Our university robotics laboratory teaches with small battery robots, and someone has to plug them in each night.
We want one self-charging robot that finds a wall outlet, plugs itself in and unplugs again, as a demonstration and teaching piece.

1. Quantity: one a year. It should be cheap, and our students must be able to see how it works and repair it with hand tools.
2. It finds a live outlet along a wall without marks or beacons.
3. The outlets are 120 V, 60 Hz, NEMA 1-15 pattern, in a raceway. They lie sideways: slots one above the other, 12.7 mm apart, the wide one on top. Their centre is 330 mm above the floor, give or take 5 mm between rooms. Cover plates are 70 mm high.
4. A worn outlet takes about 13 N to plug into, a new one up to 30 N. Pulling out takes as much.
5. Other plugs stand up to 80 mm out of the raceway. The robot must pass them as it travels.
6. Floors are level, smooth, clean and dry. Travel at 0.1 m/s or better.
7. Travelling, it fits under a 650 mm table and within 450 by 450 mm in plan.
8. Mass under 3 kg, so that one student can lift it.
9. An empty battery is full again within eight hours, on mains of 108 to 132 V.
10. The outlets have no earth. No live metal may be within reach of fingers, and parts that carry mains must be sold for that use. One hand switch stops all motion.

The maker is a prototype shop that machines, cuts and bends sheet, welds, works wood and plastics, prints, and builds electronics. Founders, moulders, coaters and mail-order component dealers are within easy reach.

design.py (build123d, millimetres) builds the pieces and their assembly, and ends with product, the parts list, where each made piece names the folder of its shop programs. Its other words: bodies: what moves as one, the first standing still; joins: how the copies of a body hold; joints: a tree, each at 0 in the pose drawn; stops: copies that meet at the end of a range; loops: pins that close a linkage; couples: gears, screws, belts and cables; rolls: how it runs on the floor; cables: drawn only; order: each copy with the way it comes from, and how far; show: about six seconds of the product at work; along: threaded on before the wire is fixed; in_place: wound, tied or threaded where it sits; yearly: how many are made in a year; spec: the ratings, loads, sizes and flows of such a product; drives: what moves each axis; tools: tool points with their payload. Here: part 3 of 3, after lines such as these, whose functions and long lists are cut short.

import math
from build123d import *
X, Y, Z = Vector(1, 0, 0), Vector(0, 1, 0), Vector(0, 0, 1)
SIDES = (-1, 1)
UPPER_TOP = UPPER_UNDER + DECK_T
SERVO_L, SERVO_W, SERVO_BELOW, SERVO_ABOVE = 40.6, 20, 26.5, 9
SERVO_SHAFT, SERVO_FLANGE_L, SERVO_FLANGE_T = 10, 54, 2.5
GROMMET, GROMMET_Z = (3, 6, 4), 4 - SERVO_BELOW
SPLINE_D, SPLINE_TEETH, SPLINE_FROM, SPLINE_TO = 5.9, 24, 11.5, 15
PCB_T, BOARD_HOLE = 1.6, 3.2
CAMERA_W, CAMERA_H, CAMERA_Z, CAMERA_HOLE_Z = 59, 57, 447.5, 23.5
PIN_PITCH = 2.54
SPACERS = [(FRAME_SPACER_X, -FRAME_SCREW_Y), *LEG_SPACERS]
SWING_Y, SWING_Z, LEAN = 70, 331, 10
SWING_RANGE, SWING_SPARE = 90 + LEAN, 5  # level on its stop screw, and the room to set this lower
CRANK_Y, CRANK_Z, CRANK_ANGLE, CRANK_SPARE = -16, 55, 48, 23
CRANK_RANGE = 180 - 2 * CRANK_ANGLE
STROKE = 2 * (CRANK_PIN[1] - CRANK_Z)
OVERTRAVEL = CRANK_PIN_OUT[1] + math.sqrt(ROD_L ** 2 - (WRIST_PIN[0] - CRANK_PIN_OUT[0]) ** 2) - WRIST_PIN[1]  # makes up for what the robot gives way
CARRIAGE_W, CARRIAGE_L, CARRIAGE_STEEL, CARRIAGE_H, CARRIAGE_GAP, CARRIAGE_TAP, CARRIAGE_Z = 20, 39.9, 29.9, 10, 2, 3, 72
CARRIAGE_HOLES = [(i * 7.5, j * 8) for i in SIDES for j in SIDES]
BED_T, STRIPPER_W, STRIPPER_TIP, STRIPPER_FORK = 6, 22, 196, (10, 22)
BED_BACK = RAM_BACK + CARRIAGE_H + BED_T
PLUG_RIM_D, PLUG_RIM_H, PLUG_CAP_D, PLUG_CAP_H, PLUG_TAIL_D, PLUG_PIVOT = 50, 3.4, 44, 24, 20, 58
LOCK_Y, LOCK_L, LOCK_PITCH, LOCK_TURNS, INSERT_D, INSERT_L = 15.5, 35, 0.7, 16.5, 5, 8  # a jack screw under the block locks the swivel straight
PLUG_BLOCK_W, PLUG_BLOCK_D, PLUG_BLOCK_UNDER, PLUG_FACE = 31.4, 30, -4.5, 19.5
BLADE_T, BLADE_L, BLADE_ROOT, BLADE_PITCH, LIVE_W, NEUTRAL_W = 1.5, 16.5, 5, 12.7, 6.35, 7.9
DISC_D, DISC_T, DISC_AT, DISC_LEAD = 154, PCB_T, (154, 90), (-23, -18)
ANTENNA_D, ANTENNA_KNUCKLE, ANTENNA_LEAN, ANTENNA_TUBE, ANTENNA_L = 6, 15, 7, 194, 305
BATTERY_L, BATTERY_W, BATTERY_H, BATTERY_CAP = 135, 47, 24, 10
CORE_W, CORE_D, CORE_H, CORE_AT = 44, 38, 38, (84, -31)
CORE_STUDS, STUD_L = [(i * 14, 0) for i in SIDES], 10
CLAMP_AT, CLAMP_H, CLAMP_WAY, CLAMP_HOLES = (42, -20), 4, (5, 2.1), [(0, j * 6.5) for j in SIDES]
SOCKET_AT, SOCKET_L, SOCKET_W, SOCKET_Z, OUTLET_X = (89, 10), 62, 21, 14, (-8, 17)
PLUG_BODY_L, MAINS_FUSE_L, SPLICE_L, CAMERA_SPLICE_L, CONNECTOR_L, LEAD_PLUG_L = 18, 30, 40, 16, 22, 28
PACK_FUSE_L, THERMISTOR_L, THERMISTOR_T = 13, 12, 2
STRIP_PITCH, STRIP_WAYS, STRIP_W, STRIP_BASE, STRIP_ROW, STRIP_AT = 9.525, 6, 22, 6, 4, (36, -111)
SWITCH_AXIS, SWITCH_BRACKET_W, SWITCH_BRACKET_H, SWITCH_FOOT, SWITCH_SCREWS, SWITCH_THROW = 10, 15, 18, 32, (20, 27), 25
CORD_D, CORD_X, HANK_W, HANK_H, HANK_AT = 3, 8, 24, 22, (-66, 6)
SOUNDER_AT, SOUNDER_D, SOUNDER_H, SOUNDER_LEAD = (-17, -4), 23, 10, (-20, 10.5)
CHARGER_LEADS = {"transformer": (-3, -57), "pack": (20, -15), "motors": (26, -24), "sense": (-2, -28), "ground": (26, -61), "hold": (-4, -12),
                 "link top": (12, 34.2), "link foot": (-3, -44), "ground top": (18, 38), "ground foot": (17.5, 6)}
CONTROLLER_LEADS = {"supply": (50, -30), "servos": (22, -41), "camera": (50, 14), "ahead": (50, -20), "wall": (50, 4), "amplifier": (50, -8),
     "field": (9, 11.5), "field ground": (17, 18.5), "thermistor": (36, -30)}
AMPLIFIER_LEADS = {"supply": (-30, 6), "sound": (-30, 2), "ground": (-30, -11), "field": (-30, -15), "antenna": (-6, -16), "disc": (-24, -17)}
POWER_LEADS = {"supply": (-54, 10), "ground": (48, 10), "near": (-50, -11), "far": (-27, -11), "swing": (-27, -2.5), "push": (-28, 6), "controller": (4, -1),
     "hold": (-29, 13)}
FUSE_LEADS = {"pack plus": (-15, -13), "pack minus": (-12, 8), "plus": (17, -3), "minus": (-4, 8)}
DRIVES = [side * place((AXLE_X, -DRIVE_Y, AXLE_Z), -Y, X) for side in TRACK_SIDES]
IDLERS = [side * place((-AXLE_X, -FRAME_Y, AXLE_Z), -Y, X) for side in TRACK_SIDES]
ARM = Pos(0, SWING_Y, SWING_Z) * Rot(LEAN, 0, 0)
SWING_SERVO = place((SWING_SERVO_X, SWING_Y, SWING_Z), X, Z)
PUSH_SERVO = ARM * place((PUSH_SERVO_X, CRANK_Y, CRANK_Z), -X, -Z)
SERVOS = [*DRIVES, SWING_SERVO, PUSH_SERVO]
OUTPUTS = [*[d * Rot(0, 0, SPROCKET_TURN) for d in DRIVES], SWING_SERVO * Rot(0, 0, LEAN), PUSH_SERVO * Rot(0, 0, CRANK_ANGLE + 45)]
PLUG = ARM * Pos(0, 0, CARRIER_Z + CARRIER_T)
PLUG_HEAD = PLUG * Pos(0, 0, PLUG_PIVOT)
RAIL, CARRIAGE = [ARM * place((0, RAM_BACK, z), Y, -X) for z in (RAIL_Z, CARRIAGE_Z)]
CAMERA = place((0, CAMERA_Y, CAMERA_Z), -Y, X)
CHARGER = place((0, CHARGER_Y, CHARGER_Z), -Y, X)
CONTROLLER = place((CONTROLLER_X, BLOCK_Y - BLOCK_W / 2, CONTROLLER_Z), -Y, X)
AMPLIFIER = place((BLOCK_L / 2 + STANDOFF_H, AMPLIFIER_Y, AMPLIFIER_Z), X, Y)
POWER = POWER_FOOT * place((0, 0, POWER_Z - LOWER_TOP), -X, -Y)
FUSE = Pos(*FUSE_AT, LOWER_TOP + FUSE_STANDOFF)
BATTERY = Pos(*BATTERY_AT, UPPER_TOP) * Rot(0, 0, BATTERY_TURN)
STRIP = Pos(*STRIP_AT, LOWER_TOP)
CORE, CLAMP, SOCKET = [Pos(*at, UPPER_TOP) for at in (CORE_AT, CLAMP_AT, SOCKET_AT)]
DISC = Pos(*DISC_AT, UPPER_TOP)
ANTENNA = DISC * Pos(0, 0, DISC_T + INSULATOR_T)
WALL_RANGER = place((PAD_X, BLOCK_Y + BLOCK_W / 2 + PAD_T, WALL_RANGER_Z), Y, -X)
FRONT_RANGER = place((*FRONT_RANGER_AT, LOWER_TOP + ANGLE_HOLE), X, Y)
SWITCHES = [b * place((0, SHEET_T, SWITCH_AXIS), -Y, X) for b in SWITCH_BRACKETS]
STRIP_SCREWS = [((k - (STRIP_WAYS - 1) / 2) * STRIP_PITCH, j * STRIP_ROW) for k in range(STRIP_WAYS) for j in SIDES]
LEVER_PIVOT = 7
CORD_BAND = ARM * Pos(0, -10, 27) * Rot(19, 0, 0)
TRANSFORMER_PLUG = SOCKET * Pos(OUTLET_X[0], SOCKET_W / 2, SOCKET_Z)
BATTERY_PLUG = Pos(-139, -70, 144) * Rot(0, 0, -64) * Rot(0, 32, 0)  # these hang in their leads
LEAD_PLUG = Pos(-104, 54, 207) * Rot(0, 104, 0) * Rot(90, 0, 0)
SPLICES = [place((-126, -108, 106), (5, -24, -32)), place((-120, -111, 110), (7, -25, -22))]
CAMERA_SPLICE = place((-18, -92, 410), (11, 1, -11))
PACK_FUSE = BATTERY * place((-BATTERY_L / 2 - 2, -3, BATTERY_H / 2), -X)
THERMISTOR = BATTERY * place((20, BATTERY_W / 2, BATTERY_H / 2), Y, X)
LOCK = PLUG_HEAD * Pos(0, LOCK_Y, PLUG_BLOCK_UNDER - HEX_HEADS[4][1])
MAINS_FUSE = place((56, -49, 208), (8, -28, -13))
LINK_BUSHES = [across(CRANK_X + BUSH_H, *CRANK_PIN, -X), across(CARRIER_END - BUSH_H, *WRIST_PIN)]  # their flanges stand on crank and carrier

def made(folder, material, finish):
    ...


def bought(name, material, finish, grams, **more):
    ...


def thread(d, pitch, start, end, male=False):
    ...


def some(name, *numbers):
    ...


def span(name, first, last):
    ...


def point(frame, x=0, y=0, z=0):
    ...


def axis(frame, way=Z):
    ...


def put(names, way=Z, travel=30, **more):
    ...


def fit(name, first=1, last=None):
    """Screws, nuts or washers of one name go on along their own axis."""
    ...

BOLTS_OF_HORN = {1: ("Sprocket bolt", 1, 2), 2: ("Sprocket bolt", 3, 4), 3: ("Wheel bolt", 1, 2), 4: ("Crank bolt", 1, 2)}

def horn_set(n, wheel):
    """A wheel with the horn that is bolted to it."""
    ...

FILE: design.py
def horn_steps(n, wheel):
    return [put(f"Horn-{n}"), put(wheel, axis(OUTPUTS[n - 1]), 10), fit(*BOLTS_OF_HORN[n]), fit("Horn nut", 2 * n - 1, 2 * n)]


def servo_steps(n, case, output):
    nuts = [put(some("Servo nut", k, k + 1), axis(SERVOS[n - 1], i * X), 10) for k, i in zip((4 * n - 3, 4 * n - 1), SIDES)]
    return [put([case, output], axis(SERVOS[n - 1], -Z), 20), *nuts, fit("Servo screw", 4 * n - 3, 4 * n)]


def track_steps(n):
    out = axis(DRIVES[n - 1])
    return [*servo_steps(n, f"Drive servo-{n}", f"Drive servo output-{n}"),
            put(f"Idler axle-{n}", out), fit("Axle washer", n, n), fit("Axle screw", n, n),
            {"group": f"sprocket {n}", "steps": horn_steps(n, f"Sprocket-{n}")}, put(f"@sprocket {n}", out), fit("Horn screw", n, n),
            put(f"Sprocket-{n + 2}", out), fit("Idler washer", n, n), fit("Idler screw", n, n),
            {"put": [f"Track-{n}", f"Track pins-{n}", f"Track treads-{n}"], "in_place": "opened"}]  # laid round the wheels, and closed by its last pins


def rail_step(n, carriage):
    """The carriage is slid off the hole."""
    return {**fit("Rail screw", n, n), "aside": {"Guide carriage-1": axis(ARM, carriage * Z)}}


def switch_steps(n):
    """Bush and nut pass along the slanting lever."""
    out, slant = Vector(axis(SWITCHES[n - 1])), Vector(axis(SWITCHES[n - 1] * Rot(0, -SWITCH_THROW / 2, 0)))
    return [{"put": [f"Switch-{n}", f"Switch lever-{n}"], "path": [list(-out * 11), list(-slant * 14)]},
         {"put": [f"Switch nut-{n}"], "path": [list(out * 8), list(slant * 14)]}]


def hinge(name, on_body, moves, frame, way=Z, **more):
    return {"name": name, "type": "hinge", "on": on_body, "moves": moves, "at": point(frame), "axis": axis(frame, way), **more}


ALUMINIUM, ALUMINIUM_SHEET, ACETAL = "aluminium 6061-T6", "aluminium 5052-H32", "acetal (POM)"
BLACK, WHITE, BLUE, ETCHED = "black plastic", "white plastic", "#14286e paint", "#9a9a34 plastic"
DRIVE_SERVO = "standard hobby servo, continuous rotation, 6 V, 0.4 N m, 55 rpm"
ARM_SERVO = "standard digital hobby servo, metal gears, 180 degrees, 4.8 to 6.8 V, 2.2 N m and 2.1 A at stall on 6 V"
TRACK = "track chain, 21 links of 14 x 20 mm with rubber treads, on steel pins"
GUIDE = "miniature ball linear guide MGN9H, preloaded, rail 75 mm"
CAMERA_UNIT = "CMUcam2 vision sensor, 6 to 15 V, 200 mA"

SWIVEL_PLUG = "swivel mains plug NEMA 1-15P, 125 V"
PACK = "NiCd stick pack 7.2 V 1500 mAh with thermal cut-out"
TRANSFORMER = "safety transformer 120 V to 12 V, 12 VA, class II, with thermal fuse, stud mounting"
POWER_RELAY = "relay DPDT 12 V coil, 10 A, clear cover"
TOGGLE = "miniature toggle switch 6 A"
OUTPUT_THREAD = [thread(2.5, 0.45, [0, 0, SPLINE_TO], [0, 0, SPLINE_TO - 7])]
STANDARD = {
    "ISO7045 M2x8": ["Camera screw", "Wheel bolt"], "ISO7045 M2x10": ["Cheek screw"], "ISO7045 M2x16": ["Sprocket bolt", "Crank bolt"],
    "ISO7089 M2": ["Rod washer", "Link washer"],
    "ISO7045 M2.5x8": ["Horn screw"], "ISO7045 M3x4": ["Terminal screw"], "ISO7045 M3x6": ["Angle screw"], "ISO7045 M3x8": ["Idler screw", "Carriage screw"],
    "ISO7045 M3x10": ["Servo screw", "Disc screw", "Pivot screw"], "ISO7045 M3x12": ["Antenna screw", "Frame screw", "Fuse board screw", "Clamp screw"],
    "ISO7045 M3x16": ["Spacer foot screw", "Skid screw", "Strip screw"], "ISO7045 M3x25": ["Socket screw"], "ISO7045 M4x10": ["Axle screw"], "ISO7045 M4x16": ["Ram screw"],
    "ISO10642 M3x16": ["Spacer top screw"], "ISO4762 M3x10": ["Rail screw"], "ISO4017 M4x35": ["Lock screw"], "ISO4017 M5x20": ["Stop screw"],
    "WOOD 4x40": ["Wood screw"], "TAPPING 2.9x9.5": ["Controller screw"], "TAPPING 2.9x16": ["Cap screw", "Ranger screw", "Plug screw"],
    "TAPPING 2.9x19": ["Plate screw", "Amplifier screw"], "TAPPING 3.5x25": ["Rest screw"], "INSERT M4x8": ["Lock insert"],
    "ISO4032 M2": ["Horn nut", "Camera nut"], "ISO10511 M2": ["Cheek nut", "Link nut"], "ISO4035 M6x0.75": ["Switch nut"], "ISO4032 M5": ["Stop nut"],
    "ISO4032 M3": ["Strip nut", "Bracket nut", "Angle nut", "Fuse board nut", "Disc nut", "Clamp nut", "Socket nut"],
    "ISO10511 M3": ["Frame nut", "Servo nut", "Transformer nut"], "ISO7089 M4": ["Axle washer", "Ram washer"],
}
ALONG_ARM = axis(ARM)
RELAY_PARTS = ["Relay base-1", "Relay coil-1", "Relay cover-1", *some("Relay contact", 1, 2)]
TRANSFORMER_PARTS = ["Transformer core-1", "Transformer wrap-1", "Transformer tag board-1", *span("Transformer winding", 1, 4), *span("Bobbin flange", 1, 6)]
PLUG_HEAD_PARTS = ["Plug block-1", "Neutral blade-1", "Live blade-1"]
CRANK_PIN_PARTS = ["Link bush-1", "Rod washer-1", "Crank screw-1", "Link washer-1", "Link nut-1"]


def end(frame, x=0, y=0, z=0, way=Z, body="frame"):
    """A point of a lead with the way that it leaves from there."""
    return body, Vector(point(frame, x, y, z)), Vector(axis(frame, way))


def front(board, at, height=0, pin=0):
    return end(board, at[0] + pin * PIN_PITCH / 2, at[1], PCB_T + height)


def back(board, at, height=0):
    return end(board, *at, -height, -Z)


def terminal(way, row):
    """A screw of the barrier strip; row -1 is the near one."""
    return end(STRIP, STRIP_SCREWS[2 * way - 1][0], row * (STRIP_ROW + 2), STRIP_BASE + 1.2, row * Y + 0.5 * Z)


def tag(n, side):
    return end(SWITCHES[n - 1], side * 4.7, 0, -14, -Z)


def servo_lead(n, body="frame"):
    return end(SERVOS[n - 1], SERVO_L / 2 - SERVO_SHAFT + GROMMET[0], 0, GROMMET_Z, X, body)


def on_arm(x, y, z):
    return "arm", Vector(point(ARM, x, y, z)), None


def lead(d, colour, *stations):
    """A cable from one end, through points, to the other; between them it runs from each point's neighbour to the next."""
    stations = [s if isinstance(s[0], str) else ("frame", Vector(s), None) for s in stations]
    through = []
    for k, (body, at, way) in enumerate(stations):
        if way is None:
            way = (at - stations[k - 1][1]).normalized() + (stations[k + 1][1] - at).normalized()
        through.append([body, list(at), list(way.normalized() * (-1 if k == len(stations) - 1 else 1))])
    return {"d": d, "finish": f"{colour} plastic", "through": through}


def twin(cable, apart):
    """Two cores side by side."""
    return [{**cable, "through": [[body, list(Vector(at) + Vector(apart) * side / 2), way] for body, at, way in cable["through"]]} for side in SIDES]


def triple(cable, apart):
    """Three cores side by side: a servo's pulse, plus and minus."""
    return [cable, *twin(cable, 2 * Vector(apart))]


def hank_turn(k):
    """One turn of the spare cord: out through the tie, round, and back through it."""
    (x, y), z = HANK_AT, UPPER_TOP + 7 + 3.5 * k
    reach, bow = ((-126, 26), (-114, 40), (-146, 12), (-120, 32))[k]
    return [(x, y + 5, z), (reach + 24, bow + 12, z + 1), (reach, bow, z + 2), (reach + 18, bow - 19, z + 1), (x, y - 5, z),
            (-36, y - 14, z + 1), (-20, y, z + 2), (-36, y + 14, z + 3)]


RED, GREEN, ORANGE, YELLOW, DARK = "#d8283c", "#1ea050", "#e0481e", "#d8d030", "black"
PLUG_H, PH_PLUG_H, ZH_PLUG_H = 7, 6, 4.5  # of the boards' connectors: JST XH, PH and ZH
TAGS = CORE * Pos(-CORE_W / 2 - 8, 4)
PRIMARY = [(71, 47, 193), (54, 38, 190), (49, 12, 186), (48, -20, 189), (44, -56, 183), (48, -84, 181), (60, -101, 181), (71, -93, 188)]


def primary(side):
    """A core of the transformer's lead, from its plug to the loop at the deck's rim."""
    beside = Pos(1.1 * side, 0, 0.7 * side)
    return [end(beside * TRANSFORMER_PLUG, 0, PLUG_BODY_L, 0, Y), *[point(beside, *p) for p in PRIMARY]]


def clamped(side):
    """A mains core drops to the deck, and runs under the clamp to its tag."""
    y, z = side * CLAMP_WAY[0] / 4, CLAMP_WAY[1] / 2
    return [point(CLAMP, -8, y - 2, 27), end(CLAMP, -17, y, 11, -Z), end(CLAMP, -7, y, z, X), end(CLAMP, 4, y, z, X),
            end(CLAMP, CORE_AT[0] - CORE_W / 2 - 8 - CLAMP_AT[0], y, z + 1.5, -X)]


# Rails
#   120 V AC, 0.12 A: swivel plug, white cord, socket, transformer plug, 0.25 A fuse, cord clamp, transformer.
#     Class II: there is no earth, and green wires are low voltage.
#   12 V AC, 1 A: transformer to the charger board. It gives 0.52 A, of which the pack gets what the logic leaves: 0.2 A, or 0.4 A with the camera asleep.
#   7.2 V: pack, 7 A fuse at its end cap, connector, splices, 3.15 A slow fuse on the fuse board, way 6 of the strip; minus on ways 3 and 4.
#   7.2 V motors, 4 A peak: the charger's relay (open while charging), way 5, the motor switch, which is the stop, and the power board.
#   5.9 V, 4 A peak: the power board's regulator. On a pack at 6.6 V a stalled arm servo still gets 5 V and gives 1.8 N m, over twice what the plug takes.
#     Each servo has its driver inside, and takes supply and pulse by its three-core lead.
#     The arm's servos read their own angle. The tracks' servos have no feedback: the camera and the range sensors close their loop.
#   7.2 V logic, 0.32 A: way 6, the logic switch, controller and camera.   5 V, 0.12 A: the controller's regulator, for range sensors and amplifier.
# Inputs and outputs of the controller
#   Field: antenna (green) and disc (black), amplifier, ADC0. Range ahead ADC1, range to the wall ADC2, each by its own three cores. Pack ADC3.
#   Servo currents ADC4 and ADC5, and the four pulses: the grey seven-core cable.
#   Pack's thermistor, by two black cores, against one in the air: the comparator, which ends the charge.
#   Hold, by the grey cable and the yellow wire: while it is high the charger waits and the servos keep their supply, to push the plug home or pull it out.
#   Camera: serial, two green and a black.
#   Its plugs differ wherever their pins do: supply XH 2, range sensors XH 3, camera XH 4, grey cable XH 7, amplifier PH 2, thermistor ZH 2.
CABLES = [
    # Mains: plug, cord, socket, fuse, transformer
    *twin(lead(CORD_D, "white", end(PLUG * Rot(0, 0, 30), PLUG_TAIL_D / 2, 0, 29.5, X, "ram"), on_arm(35, 10, 143), on_arm(58, 2, 116), on_arm(70, -8, 82),
               on_arm(71, -16, 60), on_arm(56, -30, 43), on_arm(28, -39, 34),
               end(CORD_BAND, CORD_X, -27, 0, -4 * Z - X, "arm"), (5, 14, 306), (7, -6, 268), (20, -16, 240), (22, 8, 212), (-10, 28, 190),
               *[p for k in range(4) for p in hank_turn(k)][:-2], (0, -6, 204), (30, 6, 196), end(SOCKET, -SOCKET_L / 2, 0, SOCKET_Z, -X)), (1.8, 0, 2.2)),
    lead(2.4, "white", *primary(1), end(MAINS_FUSE, z=MAINS_FUSE_L)),  # live, to the fuse and on from it
    lead(2.4, "white", end(MAINS_FUSE, way=-Z), (49, -31, 215), *clamped(1)),
    lead(2.4, "white", *primary(-1), (64, -76, 188), (49, -52, 203), (44, -34, 211), *clamped(-1)),  # neutral
    *twin(lead(1.6, DARK, end(TAGS, 0, -8, 12, -X), (36, -60, 200), (6, -92, 196), back(CHARGER, CHARGER_LEADS["transformer"], PLUG_H)), (0, 0, 2.5)),
    # Pack, connector, splices, fuse, strip
    lead(2.6, ORANGE, end(BATTERY, -BATTERY_L / 2, -3, BATTERY_H / 2, -X), end(PACK_FUSE, way=-Z)),
    lead(2.6, ORANGE, end(PACK_FUSE, z=PACK_FUSE_L), (-140, -35, 178), end(BATTERY_PLUG, -CONNECTOR_L, 3, 0, -X)),
    lead(2.6, DARK, end(BATTERY, -BATTERY_L / 2, 2, BATTERY_H / 2, -X), (-139, -30, 181), end(BATTERY_PLUG, -CONNECTOR_L, -3, 0, -X)),
    *twin(lead(0.9, DARK, end(THERMISTOR, THERMISTOR_L / 2, 0, THERMISTOR_T / 2, X), (4, -22, 189), (22, 6, 187),
               front(CONTROLLER, CONTROLLER_LEADS["thermistor"], ZH_PLUG_H)), (0, 0, 0.9)),
    *[lead(2.4, colour, end(BATTERY_PLUG, CONNECTOR_L, 3 * j, 0, X), end(splice, way=-Z))
         for j, colour, splice in ((-1, RED, SPLICES[0]), (1, DARK, SPLICES[1]))],
    lead(2, GREEN, end(SPLICES[0], z=SPLICE_L), (-103, -138, 62), (-78, -118, 70), (-58, -86, 80), (-45, -41, 95), (0, -25, 105), (45, -30, 90),
         front(FUSE, FUSE_LEADS["pack plus"])),
    lead(2, DARK, end(SPLICES[1], z=SPLICE_L), (-82, -144, 68), (-50, -143, 90), (-30, -121, 107), (3, -99, 140), (15, -50, 140), (52, -14, 100),
         front(FUSE, FUSE_LEADS["pack minus"])),
    lead(2, RED, front(FUSE, FUSE_LEADS["plus"]), (91, -40, 84), (91, -73, 78), (78, -94, 78), terminal(6, 1)),
    lead(2, GREEN, front(FUSE, FUSE_LEADS["minus"]), (62, -30, 110), (47, -70, 110), terminal(4, 1)),
    # Charger
    lead(2, RED, front(CHARGER, CHARGER_LEADS["pack"]), (36, -129, 211), (46, -129, 187), (55, -130, 122), (64, -134, 84), terminal(6, -1)),
    lead(2, RED, front(CHARGER, CHARGER_LEADS["motors"]), (29, -129, 197), (41, -127, 172), (50, -126, 130), (54, -132, 86), terminal(5, -1)),
    lead(2, RED, front(CHARGER, CHARGER_LEADS["sense"]), (-4, -129, 194), (3, -129, 166), (12, -122, 135), (50, -94, 100), terminal(6, 1)),
    lead(2, GREEN, front(CHARGER, CHARGER_LEADS["ground"]), (25, -131, 165), (33, -128, 125), (31, -134, 90), (4, -142, 76), (-9, -130, 78), (0, -103, 80),
         (22, -92, 82), terminal(3, 1)),
    lead(2, GREEN, terminal(3, -1), (27, -130, 73), (32, -137, 77), (40, -137, 77), (45, -130, 73), terminal(4, -1)),  # carries the motors' return
    lead(1.3, YELLOW, front(CHARGER, CHARGER_LEADS["link top"]), (6, -123, 277), (-4, -122, 274), (-6.5, -119, 258), (-6.5, -119, 232), (-5, -123, 208),
         front(CHARGER, CHARGER_LEADS["link foot"])),
    lead(1.1, DARK, front(CHARGER, CHARGER_LEADS["ground top"]), (18, -122, 264), front(CHARGER, CHARGER_LEADS["ground foot"])),
    lead(1.3, YELLOW, back(CHARGER, CHARGER_LEADS["hold"]), (-12, -85, 234), (-39, -59, 232), (-119, -60, 205), (-160, -52, 186), (-152, -12, 168),
         (-127, 10, 130),
         front(POWER, POWER_LEADS["hold"])),
    # Motor switch, power board, servos
    lead(2, RED, terminal(5, -1), (17, -141, 68), (-8, -130, 74), (-14, -121, 96), (-1, -112, 122), (40, -92, 142), (36, -52, 128), (-10, -58, 100),
         (-48, -58, 98), (-54, -76, 82), tag(1, -1)),
    lead(2, DARK, tag(1, 1), (-50, -60, 76), (-70, 0, 90), (-78, 36, 92), back(POWER, POWER_LEADS["supply"])),
    lead(2, GREEN, back(POWER, POWER_LEADS["ground"]), (-70, -60, 86), (-36, -66, 85), (5, -50, 85), (18, -78, 82), terminal(3, 1)),
    lead(2.4, DARK, servo_lead(1), (62, -34, 28), (20, 12, 36), (3, 18, 58), (-25, 40, 76), (-62, 54, 73), (-90, 55, 70), (-114, 58, 68), (-125, 43, 66),
         front(POWER, POWER_LEADS["near"], PLUG_H)),
    lead(2.4, DARK, servo_lead(2), (-62, 34, 28), (-20, 18, 36), (-4, 22, 58), (-25, 44, 71), (-62, 58, 68), (-95, 60, 66), (-128, 48, 65), (-127, 26, 66),
         front(POWER, POWER_LEADS["far"], PLUG_H)),
    lead(2.4, DARK, servo_lead(3), (-9, 78, 350), (-10, 87, 340), (-11, 89, 315), (-11, 97, 292), (-12, 104, 230), (-62, 106, 188),
         (-84, 104, 165), (-118, 50, 110), (-130, 14, 76), front(POWER, POWER_LEADS["swing"], PLUG_H)),
    *triple(lead(1.4, ORANGE, servo_lead(4, "arm"), on_arm(0, -26, 34), on_arm(-8, -39, 33), (-22, 34, 334), (-48, 44, 294), (-72, 46, 268),
         (-93, 50, 245), end(LEAD_PLUG, -LEAD_PLUG_L / 2, way=-X)), (1, 0, -1)),
    lead(2.4, DARK, end(LEAD_PLUG, LEAD_PLUG_L / 2, way=X), (-118, 54, 178), (-106, 56, 154), (-70, 60, 148), (-52, 48, 136), (-62, 34, 126),
         (-80, 32, 121), (-108, 32, 118), (-124, 16, 98), front(POWER, POWER_LEADS["push"], PLUG_H)),  # its loop is the slack for the swing
    lead(3, "grey", front(CONTROLLER, CONTROLLER_LEADS["servos"], PLUG_H), (14, 28, 187), (9, 13, 177), (-10, -4, 130), (-62, -18, 82),
         back(POWER, POWER_LEADS["controller"], PLUG_H)),
    # Logic switch, controller, camera
    lead(2, RED, terminal(6, -1), (34, -147, 64), (10, -143, 63), (-4, -135, 83), (-3, -126, 113), (10, -118, 138), (36, -98, 157), (24, -78, 162),
         (-30, -66, 160), tag(2, -1)),
    lead(1.6, RED, tag(2, 1), (-48, -50, 156), (-6, -4, 156), (3, 5, 174), (24, 22, 200), front(CONTROLLER, CONTROLLER_LEADS["supply"], PLUG_H, -1)),
    lead(1.4, DARK, front(CONTROLLER, CONTROLLER_LEADS["supply"], PLUG_H, 1), (28, 18, 198), (14, 4, 174), (34, -8, 158), (90, -52, 160), (97, -73, 139),
         (67, -90, 105), terminal(4, 1)),
    *twin(lead(1.4, ORANGE, tag(2, 1), (-70, -77, 158), (-81, -82, 158), (-86, -100, 168), (-78, -100, 184), (-62, -93, 228), (-43, -94, 289), (-36, -94, 345),
         (-24, -93, 400),
               end(CAMERA, -17, -CAMERA_H / 2, 1, -Y)), (1.4, 0, 0)),
    lead(1.7, GREEN, end(CAMERA, -21, -CAMERA_H / 2, 1, -Y), end(CAMERA_SPLICE, way=-Z)),
    *[lead(1.7, colour, start, *bow, (-28 + 2 * k, -90, 300), (-38 + 2 * k, -90, 245), (-50 + k, -88 - 2 * k, 208), (-76, -86 - 2 * k, 186),
           (-96 + 2 * k, -86 - 2 * k, 173), (-80, -66 - 2 * k, 160), (-12, 2 - 2 * k, 150), (2, 12 - 2 * k, 174), (26, 24, 226 + 2 * k),
           front(CONTROLLER, CONTROLLER_LEADS["camera"], PLUG_H, 2 * k - 3))
      for k, (colour, start, bow) in enumerate([(GREEN, end(CAMERA_SPLICE, z=CAMERA_SPLICE_L), [(-5, -90, 386), (-9, -90, 360)]),
                                                (DARK, end(CAMERA, 19, -CAMERA_H / 2, 1, -Y), [(8, -90, 380), (-12, -90, 337)]),
                                                (GREEN, end(CAMERA, 22, -CAMERA_H / 2, 1, -Y), [(11, -92, 380), (-9, -92, 335)])])],
    lead(1.4, DARK, end(CAMERA, 24, -CAMERA_H / 2, 1, -Y), (14, -88, 384), (-12, -87, 332), (-30, -88, 280), (-42, -95, 215), (-74, -94, 183), (-92, -93, 172),
         (-74, -72, 152), (0, -80, 150), (32, -110, 138),
         (45, -126, 100), (43, -136, 58), (31, -128, 28), (19, -126, 32), (22, -134, 62), terminal(3, -1)),
    # Range sensors and field sensor
    *[lead(1.3, colour, end(FRONT_RANGER, 2 * j, 12, 2, Y), (108, -20 + 3 * j, 90), (90, -16 + 3 * j, 92), (50, 2 * j, 120), (14, 12 + j, 160),
         (14, 12 + j, 178), (32, 26, 204 + j),
           front(CONTROLLER, CONTROLLER_LEADS["ahead"], PLUG_H, 2 * j)) for j, colour in ((-1, RED), (0, DARK), (1, GREEN))],
    lead(1.4, DARK, end(WALL_RANGER, 0, 9, 4), (-46, 106, 286), (-62, 104, 268), (-66, 102, 226), (-95, 80, 186), (-122, 40, 182), (-144, 14, 196),
         (-155, 45, 203), (-143, 76, 206), (-106, 27, 208), (-37, 2, 212), (25, 18, 226),
         front(CONTROLLER, CONTROLLER_LEADS["wall"], PLUG_H)),
    lead(1.6, GREEN, back(AMPLIFIER, AMPLIFIER_LEADS["field"]), (62, 45, 224), (36, 44, 204), (18, 44, 222), front(CONTROLLER, CONTROLLER_LEADS["field"])),
    lead(1.4, DARK, back(AMPLIFIER, AMPLIFIER_LEADS["ground"]), (62, 42, 222), (42, 40, 212), (28, 42, 232),
         front(CONTROLLER, CONTROLLER_LEADS["field ground"])),
    *[lead(1.2, DARK, back(AMPLIFIER, AMPLIFIER_LEADS[name]), (68, 38, 252 + j), (64, 16, 238 + j), (52, 20, 220 + j),
         front(CONTROLLER, CONTROLLER_LEADS["amplifier"], PH_PLUG_H, j))
      for j, name in ((1, "supply"), (-1, "sound"))],
    lead(1.4, GREEN, front(AMPLIFIER, AMPLIFIER_LEADS["antenna"]), (95, 74, 205), (106, 58, 183), (129, 58, 182), (136, 74, 198), (144, 80, 208),
         end(ANTENNA, 0, -ANTENNA_D / 2 - 1, ANTENNA_KNUCKLE, Z - X - Y)),
    lead(1.2, DARK, back(AMPLIFIER, AMPLIFIER_LEADS["disc"]), (78, 50, 222), (82, 38, 210), (96, 30, 190), (120, 27, 183), (134, 32, 187), (146, 40, 188),
         (167, 60, 194), (187, 59, 196), (196, 64, 196), (186, 70, 195), (145, 71, 195), (112, 62, 195), (93, 62, 205), (112, 68, 197), front(DISC, DISC_LEAD)),
    lead(0.8, RED, front(AMPLIFIER, SOUNDER_AT, SOUNDER_H + 2), (101, 61, 255), (100, 59, 262), front(AMPLIFIER, SOUNDER_LEAD)),
]

product = {
    "name": "Self-charging outlet-plugging robot",
    "yearly": 1,
    "pieces": {
        "Lower deck": made("lower_deck", "ABS", BLACK),
        "Upper deck": made("upper_deck", "ABS", BLACK),
        "Spacer": made("spacer", ALUMINIUM, "#10142c anodised"),
        "Skid": made("skid", ACETAL, BLACK),
        "Track frame": made("track_frame", ALUMINIUM_SHEET, "black anodised"),
        "Sprocket": made("sprocket", ACETAL, "#1f24a8 plastic"),
        "Idler axle": made("idler_axle", ALUMINIUM, "aluminium"),
        "Post": made("post", "pine", BLUE),
        "Post cap": made("post_cap", ALUMINIUM_SHEET, "aluminium"),
        "Left leg": made("left_leg", "pine", BLUE),
        "Right leg": made("right_leg", "pine", BLUE),
        "Beam": made("beam", "pine", BLUE),
        "Arm plate": made("arm_plate", "acrylic", "clear"),
        "Servo bracket": made("servo_bracket", ALUMINIUM_SHEET, "black anodised"),
        "Pivot bracket": made("pivot_bracket", ALUMINIUM_SHEET, "aluminium"),
        "Servo wheel": made("servo_wheel", ACETAL, WHITE),
        "Left cheek": made("left_cheek", "acrylic", "clear"),
        "Right cheek": made("right_cheek", "acrylic", "clear"),
        "Arm bed": made("arm_bed", "acrylic", "clear"),
        "Arm web": made("arm_web", "acrylic", "clear"),
        "Arm rest": made("arm_rest", ALUMINIUM, "black anodised"),
        "Pivot bush": made("pivot_bush", "brass C360", "brass"),
        "Link bush": made("link_bush", "brass C360", "brass"),
        "Connecting rod": made("connecting_rod", "acrylic", "clear"),
        "Ram": made("ram", ACETAL, WHITE),
        "Carrier": made("carrier", "PC", "clear"),
        "Plug cap": made("plug_cap", "PA12", WHITE),
        "Disc": made("disc", "FR4", "copper"),
        "Insulator": made("insulator", ACETAL, BLACK),
        "Insulating washer": made("insulating_washer", ACETAL, BLACK),
        "Sensor pad": made("sensor_pad", "plywood", "plywood"),
        "Angle bracket": made("angle_bracket", ALUMINIUM_SHEET, "black anodised"),
        "Switch bracket": made("switch_bracket", ALUMINIUM_SHEET, "aluminium"),
        "Board pad": made("board_pad", "foam", "black foam"),
        "Charger board": made("charger_board", "FR4", ETCHED),
        "Controller board": made("controller_board", "FR4", ETCHED),
        "Amplifier board": made("amplifier_board", "FR4", ETCHED),
        "Power board": made("power_board", "FR4", ETCHED),
        "Fuse board": made("fuse_board", "FR4", BLACK),
        "Drive servo": bought(DRIVE_SERVO, "ABS", BLACK, 40),
        "Drive servo output": bought(DRIVE_SERVO, "PA6", WHITE, 0.4, threads=OUTPUT_THREAD),
        "Arm servo": bought(ARM_SERVO, "ABS", BLACK, 57.5),
        "Arm servo output": bought(ARM_SERVO, "steel", "steel", 2.4, threads=OUTPUT_THREAD),
        "Horn": bought("round servo horn 20 mm, 24 teeth", "aluminium", "aluminium", 2),
        "Guide rail": bought(GUIDE, "stainless steel", "steel", 28.5),
        "Guide carriage": bought(GUIDE, "stainless steel", "steel", 26,
             threads=[thread(3, 0.5, [x, y, CARRIAGE_H], [x, y, CARRIAGE_H - CARRIAGE_TAP]) for x, y in CARRIAGE_HOLES]),
        "Track": bought(TRACK, "PA6", BLACK, 23),
        "Track treads": bought(TRACK, "rubber", "black rubber", 5),
        "Track pins": bought(TRACK, "steel", "steel", 7),
        "Dowel": bought("fluted dowel 6 x 25", "beech", "beech", 0.5),
        "Camera board": bought(CAMERA_UNIT, "FR4", "#c4122a plastic", 12),
        "Camera chips": bought(CAMERA_UNIT, "epoxy", BLACK, 4),
        "Camera pins": bought(CAMERA_UNIT, "brass", "tin", 2),
        "Camera capacitors": bought(CAMERA_UNIT, "epoxy", "#e0b020 plastic", 0.3),
        "Camera lens": bought(CAMERA_UNIT, "ABS", BLACK, 14),
        "Plug base": bought(SWIVEL_PLUG, "PC V0", WHITE, 15),
        "Plug block": bought(SWIVEL_PLUG, "PC V0", WHITE, 14),
        "Neutral blade": bought(SWIVEL_PLUG, "brass", "brass", 2),
        "Live blade": bought(SWIVEL_PLUG, "brass", "brass", 1.6),
        "Antenna": bought("telescopic antenna 6 mm with knuckle, M3 foot", "brass", "chrome", 20, threads=[thread(3, 0.5, [0, 0, 0], [0, 0, 8])]),
        "Range sensor": bought("infrared range sensor Sharp GP2D12, 5 V", "ABS", "#26262c plastic", 4),
        "Battery": bought(PACK, "PVC", "#c8c8d0 plastic", 285),
        "Battery cap": bought(PACK, "ABS", "#3a3a40 plastic", 5),
        "Battery strap": bought("hook-and-loop strap 12 mm", "fabric", BLACK, 2),
        "Pack fuse": bought("axial fuse 7 A slow, 32 V, in heat-shrink sleeve", "PVC", BLACK, 0.6),
        "Pack thermistor": bought("self-adhesive NTC thermistor 10k", "epoxy", BLACK, 0.2),
        "Battery connector": bought("two-pole battery connector, Tamiya type, 15 A", "PA6", "#e4e6dc plastic", 3),
        "Lead connector": bought("three-pole inline connector 2.54 mm", "PA6", BLACK, 1),
        "Transformer core": bought(TRANSFORMER, "electrical steel", "#4a3a30 paint", 170,
             threads=[thread(3, 0.5, [x, y, 0], [x, y, -STUD_L], male=True) for x, y in CORE_STUDS]),
        "Transformer wrap": bought(TRANSFORMER, "PET", "#0f7a68 plastic", 3),
        "Transformer winding": bought(TRANSFORMER, "copper", "#0c5458 plastic", 16),
        "Bobbin flange": bought(TRANSFORMER, "PA6", WHITE, 0.5),
        "Transformer tag board": bought(TRANSFORMER, "bakelite", "#b08a40 plastic", 6),
        "Cord socket": bought("socket end of an extension cord, NEMA 1-15R, with mounting hole", "PVC", WHITE, 35),
        "Transformer plug": bought("moulded mains plug NEMA 1-15P", "PVC", "#c4c4d0 plastic", 9),
        "Mains fuse": bought("in-line fuse holder 250 V with fuse 5 x 20, 0.25 A slow", "PA6", WHITE, 4),
        "Splice": bought("insulating tape 19 mm", "PVC", "#a8a8b4 plastic", 0.5),
        "Camera splice": bought("insulating tape 15 mm", "PVC", "#a8a8b4 plastic", 0.2),
        "Barrier strip": bought("barrier strip, 6 ways, 3/8 inch pitch, 15 A", "bakelite", BLACK, 18,
             threads=[thread(3, 0.5, [x, y, STRIP_BASE], [x, y, STRIP_BASE - 5]) for x, y in STRIP_SCREWS]),
        "Switch": bought(TOGGLE, "steel", "nickel", 4, threads=[thread(6, 0.75, [0, 0, 0], [0, 0, LEVER_PIVOT + 1], male=True)]),
        "Switch lever": bought(TOGGLE, "brass", "chrome", 1),
        "Relay cover": bought(POWER_RELAY, "PC", "clear", 5),
        "Relay base": bought(POWER_RELAY, "bakelite", BLACK, 6),
        "Relay coil": bought(POWER_RELAY, "copper", "#d8d8d0 plastic", 20),
        "Relay contact": bought(POWER_RELAY, "phosphor bronze", "copper", 1),
        "Heat sink": bought("clip-on heat sink for TO-220, 27 K/W", "aluminium", "black anodised", 3),
        "Sounder": bought("piezo sounder 23 mm, 5 V", "ABS", BLACK, 4),
        "Long standoff": bought("nylon spacer 3.2 x 6 x 6", "PA6", WHITE, 0.15),
        "Short standoff": bought("nylon spacer 3.2 x 6 x 3", "PA6", BLACK, 0.1),
        "Camera standoff": bought("nylon spacer 2.2 x 5 x 3", "PA6", WHITE, 0.05),
        "Mast tie": bought("cable tie 4.8 x 250", "PA6", "#dcdce0 plastic", 1.5),
        "Cord band": bought("rubber band 10 mm", "rubber", "#c9a888 rubber", 1),
        "Hank tie": bought("cable tie 4.8 x 120", "PA6", "#dcdce0 plastic", 0.6),
        "Cord clamp": bought("cord clamp for flat cord, two M3 holes 13 mm apart", "PA6", WHITE, 0.5),
        **{name: bought("wide washer ISO 7093 M3", "steel", "zinc steel", 0.35)
             for name in ("Idler washer", "Controller washer", "Antenna washer")},
        "Bracket screw": {"bought": "ISO7045 M3x10", "finish": "blackened steel"},
        "Crank screw": {"bought": "ISO4762 M2x20", "finish": "zinc steel"},
        "Wrist screw": {"bought": "ISO4762 M2x12", "finish": "zinc steel"},
        **{name: {"bought": standard} for standard, names in STANDARD.items() for name in names},
    },
    "bodies": {
        "frame": [],
        "near sprocket": ["Drive servo output-1", "Horn screw-1", *horn_set(1, "Sprocket-1")],
        "far sprocket": ["Drive servo output-2", "Horn screw-2", *horn_set(2, "Sprocket-2")],
        "near idler": ["Sprocket-3"],
        "far idler": ["Sprocket-4"],
        "arm": ["Arm servo output-1", "Horn screw-3", *horn_set(3, "Servo wheel-1"), "Left cheek-1", "Right cheek-1", "Arm bed-1", "Arm web-1",
                "Guide carriage-1", *span("Carriage screw", 1, 4), *some("Cheek screw", 1, 2), *some("Cheek nut", 1, 2), "Cord band-1",
                "Arm servo-2", *span("Servo screw", 13, 16), *span("Servo nut", 13, 16)],
        "crank": ["Arm servo output-2", "Horn screw-4", *horn_set(4, "Servo wheel-2"), *CRANK_PIN_PARTS],
        "rod": ["Connecting rod-1"],
        "ram": ["Ram-1", "Guide rail-1", *span("Rail screw", 1, 3), "Carrier-1", *some("Ram washer", 1, 2), *some("Ram screw", 1, 2),
                "Link bush-2", "Rod washer-2", "Wrist screw-1", "Plug cap-1", "Lock insert-1", "Plug base-1", *span("Plug screw", 1, 4)],
        "lock": ["Lock screw-1"],
        "plug": PLUG_HEAD_PARTS,
        "motor switch": ["Switch lever-1"],
        "logic switch": ["Switch lever-2"],
    },
    "joins": [
        *[[f"Dowel-{n}", wood, "glue"] for n in range(1, 5) for wood in ("Beam-1", "Left leg-1" if n < 3 else "Right leg-1")],
        *[[plate, cheek, "glue"] for plate in ("Arm bed-1", "Arm web-1") for cheek in ("Left cheek-1", "Right cheek-1")],
        *[[f"Track treads-{n}", f"Track-{n}", "glue"] for n in (1, 2)],  # bonded on, as sold
        ["Plug base-1", "Plug cap-1", "glue"], ["Lock insert-1", "Plug cap-1", "press"], ["Pack thermistor-1", "Battery-1", "glue"],
        ["Battery strap-1", "Battery-1", "tie"],  # closed by its hooks and loops
        *[["Cord band-1", cheek, "tie"] for cheek in ("Left cheek-1", "Right cheek-1")],  # held by its own stretch
        ["Board pad-1", "Charger board-1", "glue"],
        *[["Mast tie-1", held, "tie"] for held in ("Charger board-1", "Post-1", "Post-2")],
        ["Relay base-1", "Charger board-1", "solder"],
        ["Heat sink-1", "Charger board-1", "solder"], ["Heat sink-2", "Power board-1", "solder"],  # clipped on their soldered regulators
        ["Sounder-1", "Amplifier board-1", "solder"],
    ],
    "joints": [
        hinge("near drive", "frame", "near sprocket", DRIVES[0], -Z),
        hinge("far drive", "frame", "far sprocket", DRIVES[1]),
        hinge("near idler", "frame", "near idler", IDLERS[0], -Z),
        hinge("far idler", "frame", "far idler", IDLERS[1]),
        hinge("swing", "frame", "arm", SWING_SERVO, -Z, range=[0, SWING_RANGE]),
        hinge("push", "arm", "crank", PUSH_SERVO, -Z, range=[-CRANK_RANGE, CRANK_SPARE]),
        hinge("crank pin", "crank", "rod", LINK_BUSHES[0]),
        {"name": "ram", "type": "slide", "on": "arm", "moves": "ram", "at": point(CARRIAGE), "axis": ALONG_ARM, "range": [-STROKE, OVERTRAVEL]},
        {"name": "lock", "type": "screw", "on": "ram", "moves": "lock", "at": point(LOCK), "axis": ALONG_ARM, "pitch": LOCK_PITCH, "range": [-360 * LOCK_TURNS, 0]},
        hinge("swivel", "ram", "plug", PLUG_HEAD, -X, range=[0, 90], after={"lock": -360 * LOCK_TURNS}, holds_by=["Lock screw-1", "Plug block-1"]),
        *[hinge(name, "frame", name, SWITCHES[k] * Pos(0, 0, LEVER_PIVOT), Y, range=[0, SWITCH_THROW], holds_by=[f"Switch lever-{k + 1}", f"Switch-{k + 1}"])
          for k, name in enumerate(("motor switch", "logic switch"))],
    ],
    "loops": [{"between": ["rod", "ram"], "at": point(LINK_BUSHES[1]), "axis": list(X)}],
    "couples": [{"follows": f"{side} idler", "drive": f"{side} drive", "between": [f"Sprocket-{n + 2}", f"Sprocket-{n}"], "belt": f"Track-{n}"}
         for n, side in ((1, "near"), (2, "far"))],
    "stops": [{"joint": "swing", "at": 0, "between": ["Left cheek-1", "Pivot bush-2"]},
              {"joint": "swing", "at": SWING_RANGE, "between": ["Arm bed-1", "Stop screw-1"]},
              {"joint": "lock", "at": 0, "between": ["Lock screw-1", "Plug block-1"]},
              *[{"joint": "swivel", "at": at, "between": ["Plug block-1", "Plug base-1"]} for at in (0, 90)]],
    "drives": [
        *[{"joint": f"{side} drive", "by": [f"Drive servo-{n}", f"Drive servo output-{n}"], "rated": 0.15, "peak": 0.4, "speed": 330, "brake": False}
             for n, side in ((1, "near"), (2, "far"))],
        *[{"joint": joint, "by": [f"Arm servo-{n}", f"Arm servo output-{n}"], "rated": 0.8, "peak": 1.8, "speed": 360, "brake": False}
             for n, joint in ((1, "swing"), (2, "push"))],
    ],
    "tools": [{"on": "Plug block-1", "at": point(PLUG_HEAD, z=PLUG_FACE + BLADE_L), "payload_kg": 0}],  # it carries nothing but its plug
    "rolls": {"along": list(X), "wheels": [["near drive", "Sprocket-1"], ["far drive", "Sprocket-2"]]},  # it runs on the tracks round these
    "cables": CABLES,
    "order": [
        put("Lower deck-1"), put(some("Track frame", 1, 2), -Z), fit("Frame screw"), fit("Frame nut"),
        put(some("Skid", 1, 2), -Z), fit("Skid screw"),
        put("Barrier strip-1"), fit("Strip screw"), fit("Strip nut"), fit("Terminal screw"),
        put(["Switch bracket-1", *span("Angle bracket", 1, 4)]), *switch_steps(1), fit("Bracket screw", 1, 6), fit("Bracket nut", 1, 6),
        put(some("Short standoff", 1, 2)), put("Fuse board-1"), fit("Fuse board screw"), fit("Fuse board nut"),
        {"group": "power", "steps": [put("Power board-1"), put("Heat sink-2", axis(POWER))]}, put("@power", axis(POWER)), fit("Angle screw", 1, 2),
             fit("Angle nut", 1, 2),
        put("Range sensor-1", X), fit("Angle screw", 3, 4), fit("Angle nut", 3, 4), put(span("Spacer", 1, len(SPACERS))), fit("Spacer foot screw"),
        *track_steps(1), *track_steps(2),
        {"group": "upper deck", "steps": [
            put("Upper deck-1"), put([*some("Post", 1, 2), "Left leg-1", "Right leg-1"]), fit("Wood screw"),
            put(TRANSFORMER_PARTS), fit("Transformer nut"), put("Cord clamp-1"), fit("Clamp screw"), fit("Clamp nut"),
            put("Switch bracket-2", -Z), *switch_steps(2), fit("Bracket screw", 7, 8), fit("Bracket nut", 7, 8),
            put("Disc-1"), fit("Disc screw"), fit("Disc nut"), put("Insulator-1"), put("Insulating washer-1", -Z), put("Antenna-1"), fit("Antenna washer"),
            fit("Antenna screw")]},
        put("@upper deck"), fit("Spacer top screw"),
        put(span("Dowel", 1, 4)), put("Beam-1"),
        put("Controller board-1", -Y, 10), fit("Controller washer"), fit("Controller screw"),
        {"group": "amplifier", "steps": [put("Amplifier board-1"), put("Sounder-1", X)]},
        put(some("Long standoff", 1, 2), X), put("@amplifier", X), fit("Amplifier screw"),
        put("Sensor pad-1", Y), put("Range sensor-2", Y), fit("Ranger screw"),
        {"group": "swing servo", "steps": [put("Servo bracket-1"), *servo_steps(3, "Arm servo-1", "Arm servo output-1")]},
        put("Arm plate-1"), fit("Plate screw", 5, 6), put("Arm rest-1"), fit("Rest screw"),
        {"group": "stop", "steps": [put("Stop screw-1"), put("Stop nut-1")]}, put("@stop", -Z, 12),
        put("@swing servo", Z, 70), fit("Plate screw", 1, 2), put("Pivot bracket-1"), fit("Plate screw", 3, 4),
        {"group": "swing wheel", "steps": horn_steps(3, "Servo wheel-1")}, put("@swing wheel", X), fit("Horn screw", 3, 3),
        {"group": "arm", "steps": [put("Left cheek-1"), *servo_steps(4, "Arm servo-2", "Arm servo output-2"), put("Arm bed-1", X), put("Right cheek-1", X),
             put("Arm web-1", axis(ARM, -Y))]},

        put("@arm", ALONG_ARM, 70), *[put(f"Cheek nut-{n}", axis(ARM, j * Y)) for n, j in zip((1, 2), SIDES)], fit("Cheek screw"),
        put(some("Pivot bush", 1, 2), -X), fit("Pivot screw"),
        {"group": "ram", "steps": [
            put("Ram-1"), put(["Guide rail-1", "Guide carriage-1"], axis(RAIL)), rail_step(1, 28), rail_step(2, 28), rail_step(3, -6),
            put("Carrier-1", ALONG_ARM), fit("Ram washer"), fit("Ram screw"),
            {"group": "plug cap", "steps": [put("Plug cap-1"), put("Lock insert-1", ALONG_ARM), fit("Lock screw"),
                 put(["Plug base-1", *PLUG_HEAD_PARTS], ALONG_ARM)]},
            put("@plug cap", ALONG_ARM), fit("Plug screw")]},
        put("@ram", ALONG_ARM, 155), fit("Carriage screw"),
        {"group": "crank", "steps": [*horn_steps(4, "Servo wheel-2"), put("Link bush-1", X), put("Connecting rod-1", X),
             fit("Rod washer", 1, 1), fit("Crank screw"), fit("Link washer"), fit("Link nut")]},
        put("Link bush-2", -X), put("@crank", -X), fit("Horn screw", 4, 4), fit("Rod washer", 2, 2), fit("Wrist screw"),
        {"group": "camera", "steps": [put([f"Camera {part}-1" for part in ("board", "chips", "pins", "capacitors", "lens")]), fit("Camera screw"),
             put(span("Camera standoff", 1, 4), Y, 10), put(some("Post cap", 1, 2), Y, 60), fit("Camera nut")]},
        put("@camera", Z, 70), fit("Cap screw"),
        {"group": "socket", "steps": [put("Cord socket-1"), put("Angle bracket-5", Y), fit("Socket screw"), fit("Socket nut"), put("Transformer plug-1", Y)]},
        put("@socket", Z, 50), fit("Bracket screw", 9, 9), fit("Bracket nut", 9, 9),
        put(["Battery-1", *some("Battery cap", 1, 2)]), put("Pack thermistor-1", axis(THERMISTOR), 10), {"put": ["Battery strap-1"], "in_place": "threaded"},
        {"group": "charger", "steps": [put("Charger board-1"), put(RELAY_PARTS, -Y), put("Heat sink-1", -Y), put("Board pad-1", Y)]},
        put("@charger", Z, 10), {"put": ["Mast tie-1"], "in_place": "tied"},
        {"put": ["Cord band-1"], "in_place": "tied"},  # stretched over the plug and down the arm
        {"put": ["Hank tie-1"], "in_place": "tied"},
        put(["Battery connector-1", "Lead connector-1", "Pack fuse-1", *some("Splice", 1, 2)], -X),  # soldered or crimped into their leads
        put("Mains fuse-1"), put("Camera splice-1", Y, 10),
    ],
    "show": [
        {"move": {"roll": 190, "push": -CRANK_RANGE, "swing": LEAN}, "seconds": 1.6},
        {"move": {"swing": SWING_RANGE}, "seconds": 1},
        {"move": {"roll": 220}, "seconds": 0.7},
        {"move": {"push": 0}, "seconds": 1},
        {"light": True, "seconds": 0.6},
        {"move": {"push": -CRANK_RANGE}, "seconds": 0.7},
        {"move": {"swing": 0}, "seconds": 1},
    ],
    "spec": {"grams": 2200, "size": [None, None, 550], "volts": 7.2,
             # Pulling, the stripper bears on the face plate, and the force closes within the arm.
             "work": [{"drive": "push", "by": "motor", "out": "ram", "travel": 25, "newtons": 30, "rated": 800}],
             "loads": [{"on": "Plug block-1", "newtons": 30, "way": axis(ARM, -Z), "at": point(PLUG_HEAD, z=PLUG_FACE)},
                       {"on": "Arm bed-1", "newtons": 30, "way": axis(ARM, -Z), "at": point(ARM, STRIPPER_W / 2 - 3, BED_BACK - BED_T / 2, STRIPPER_TIP)}]},
}
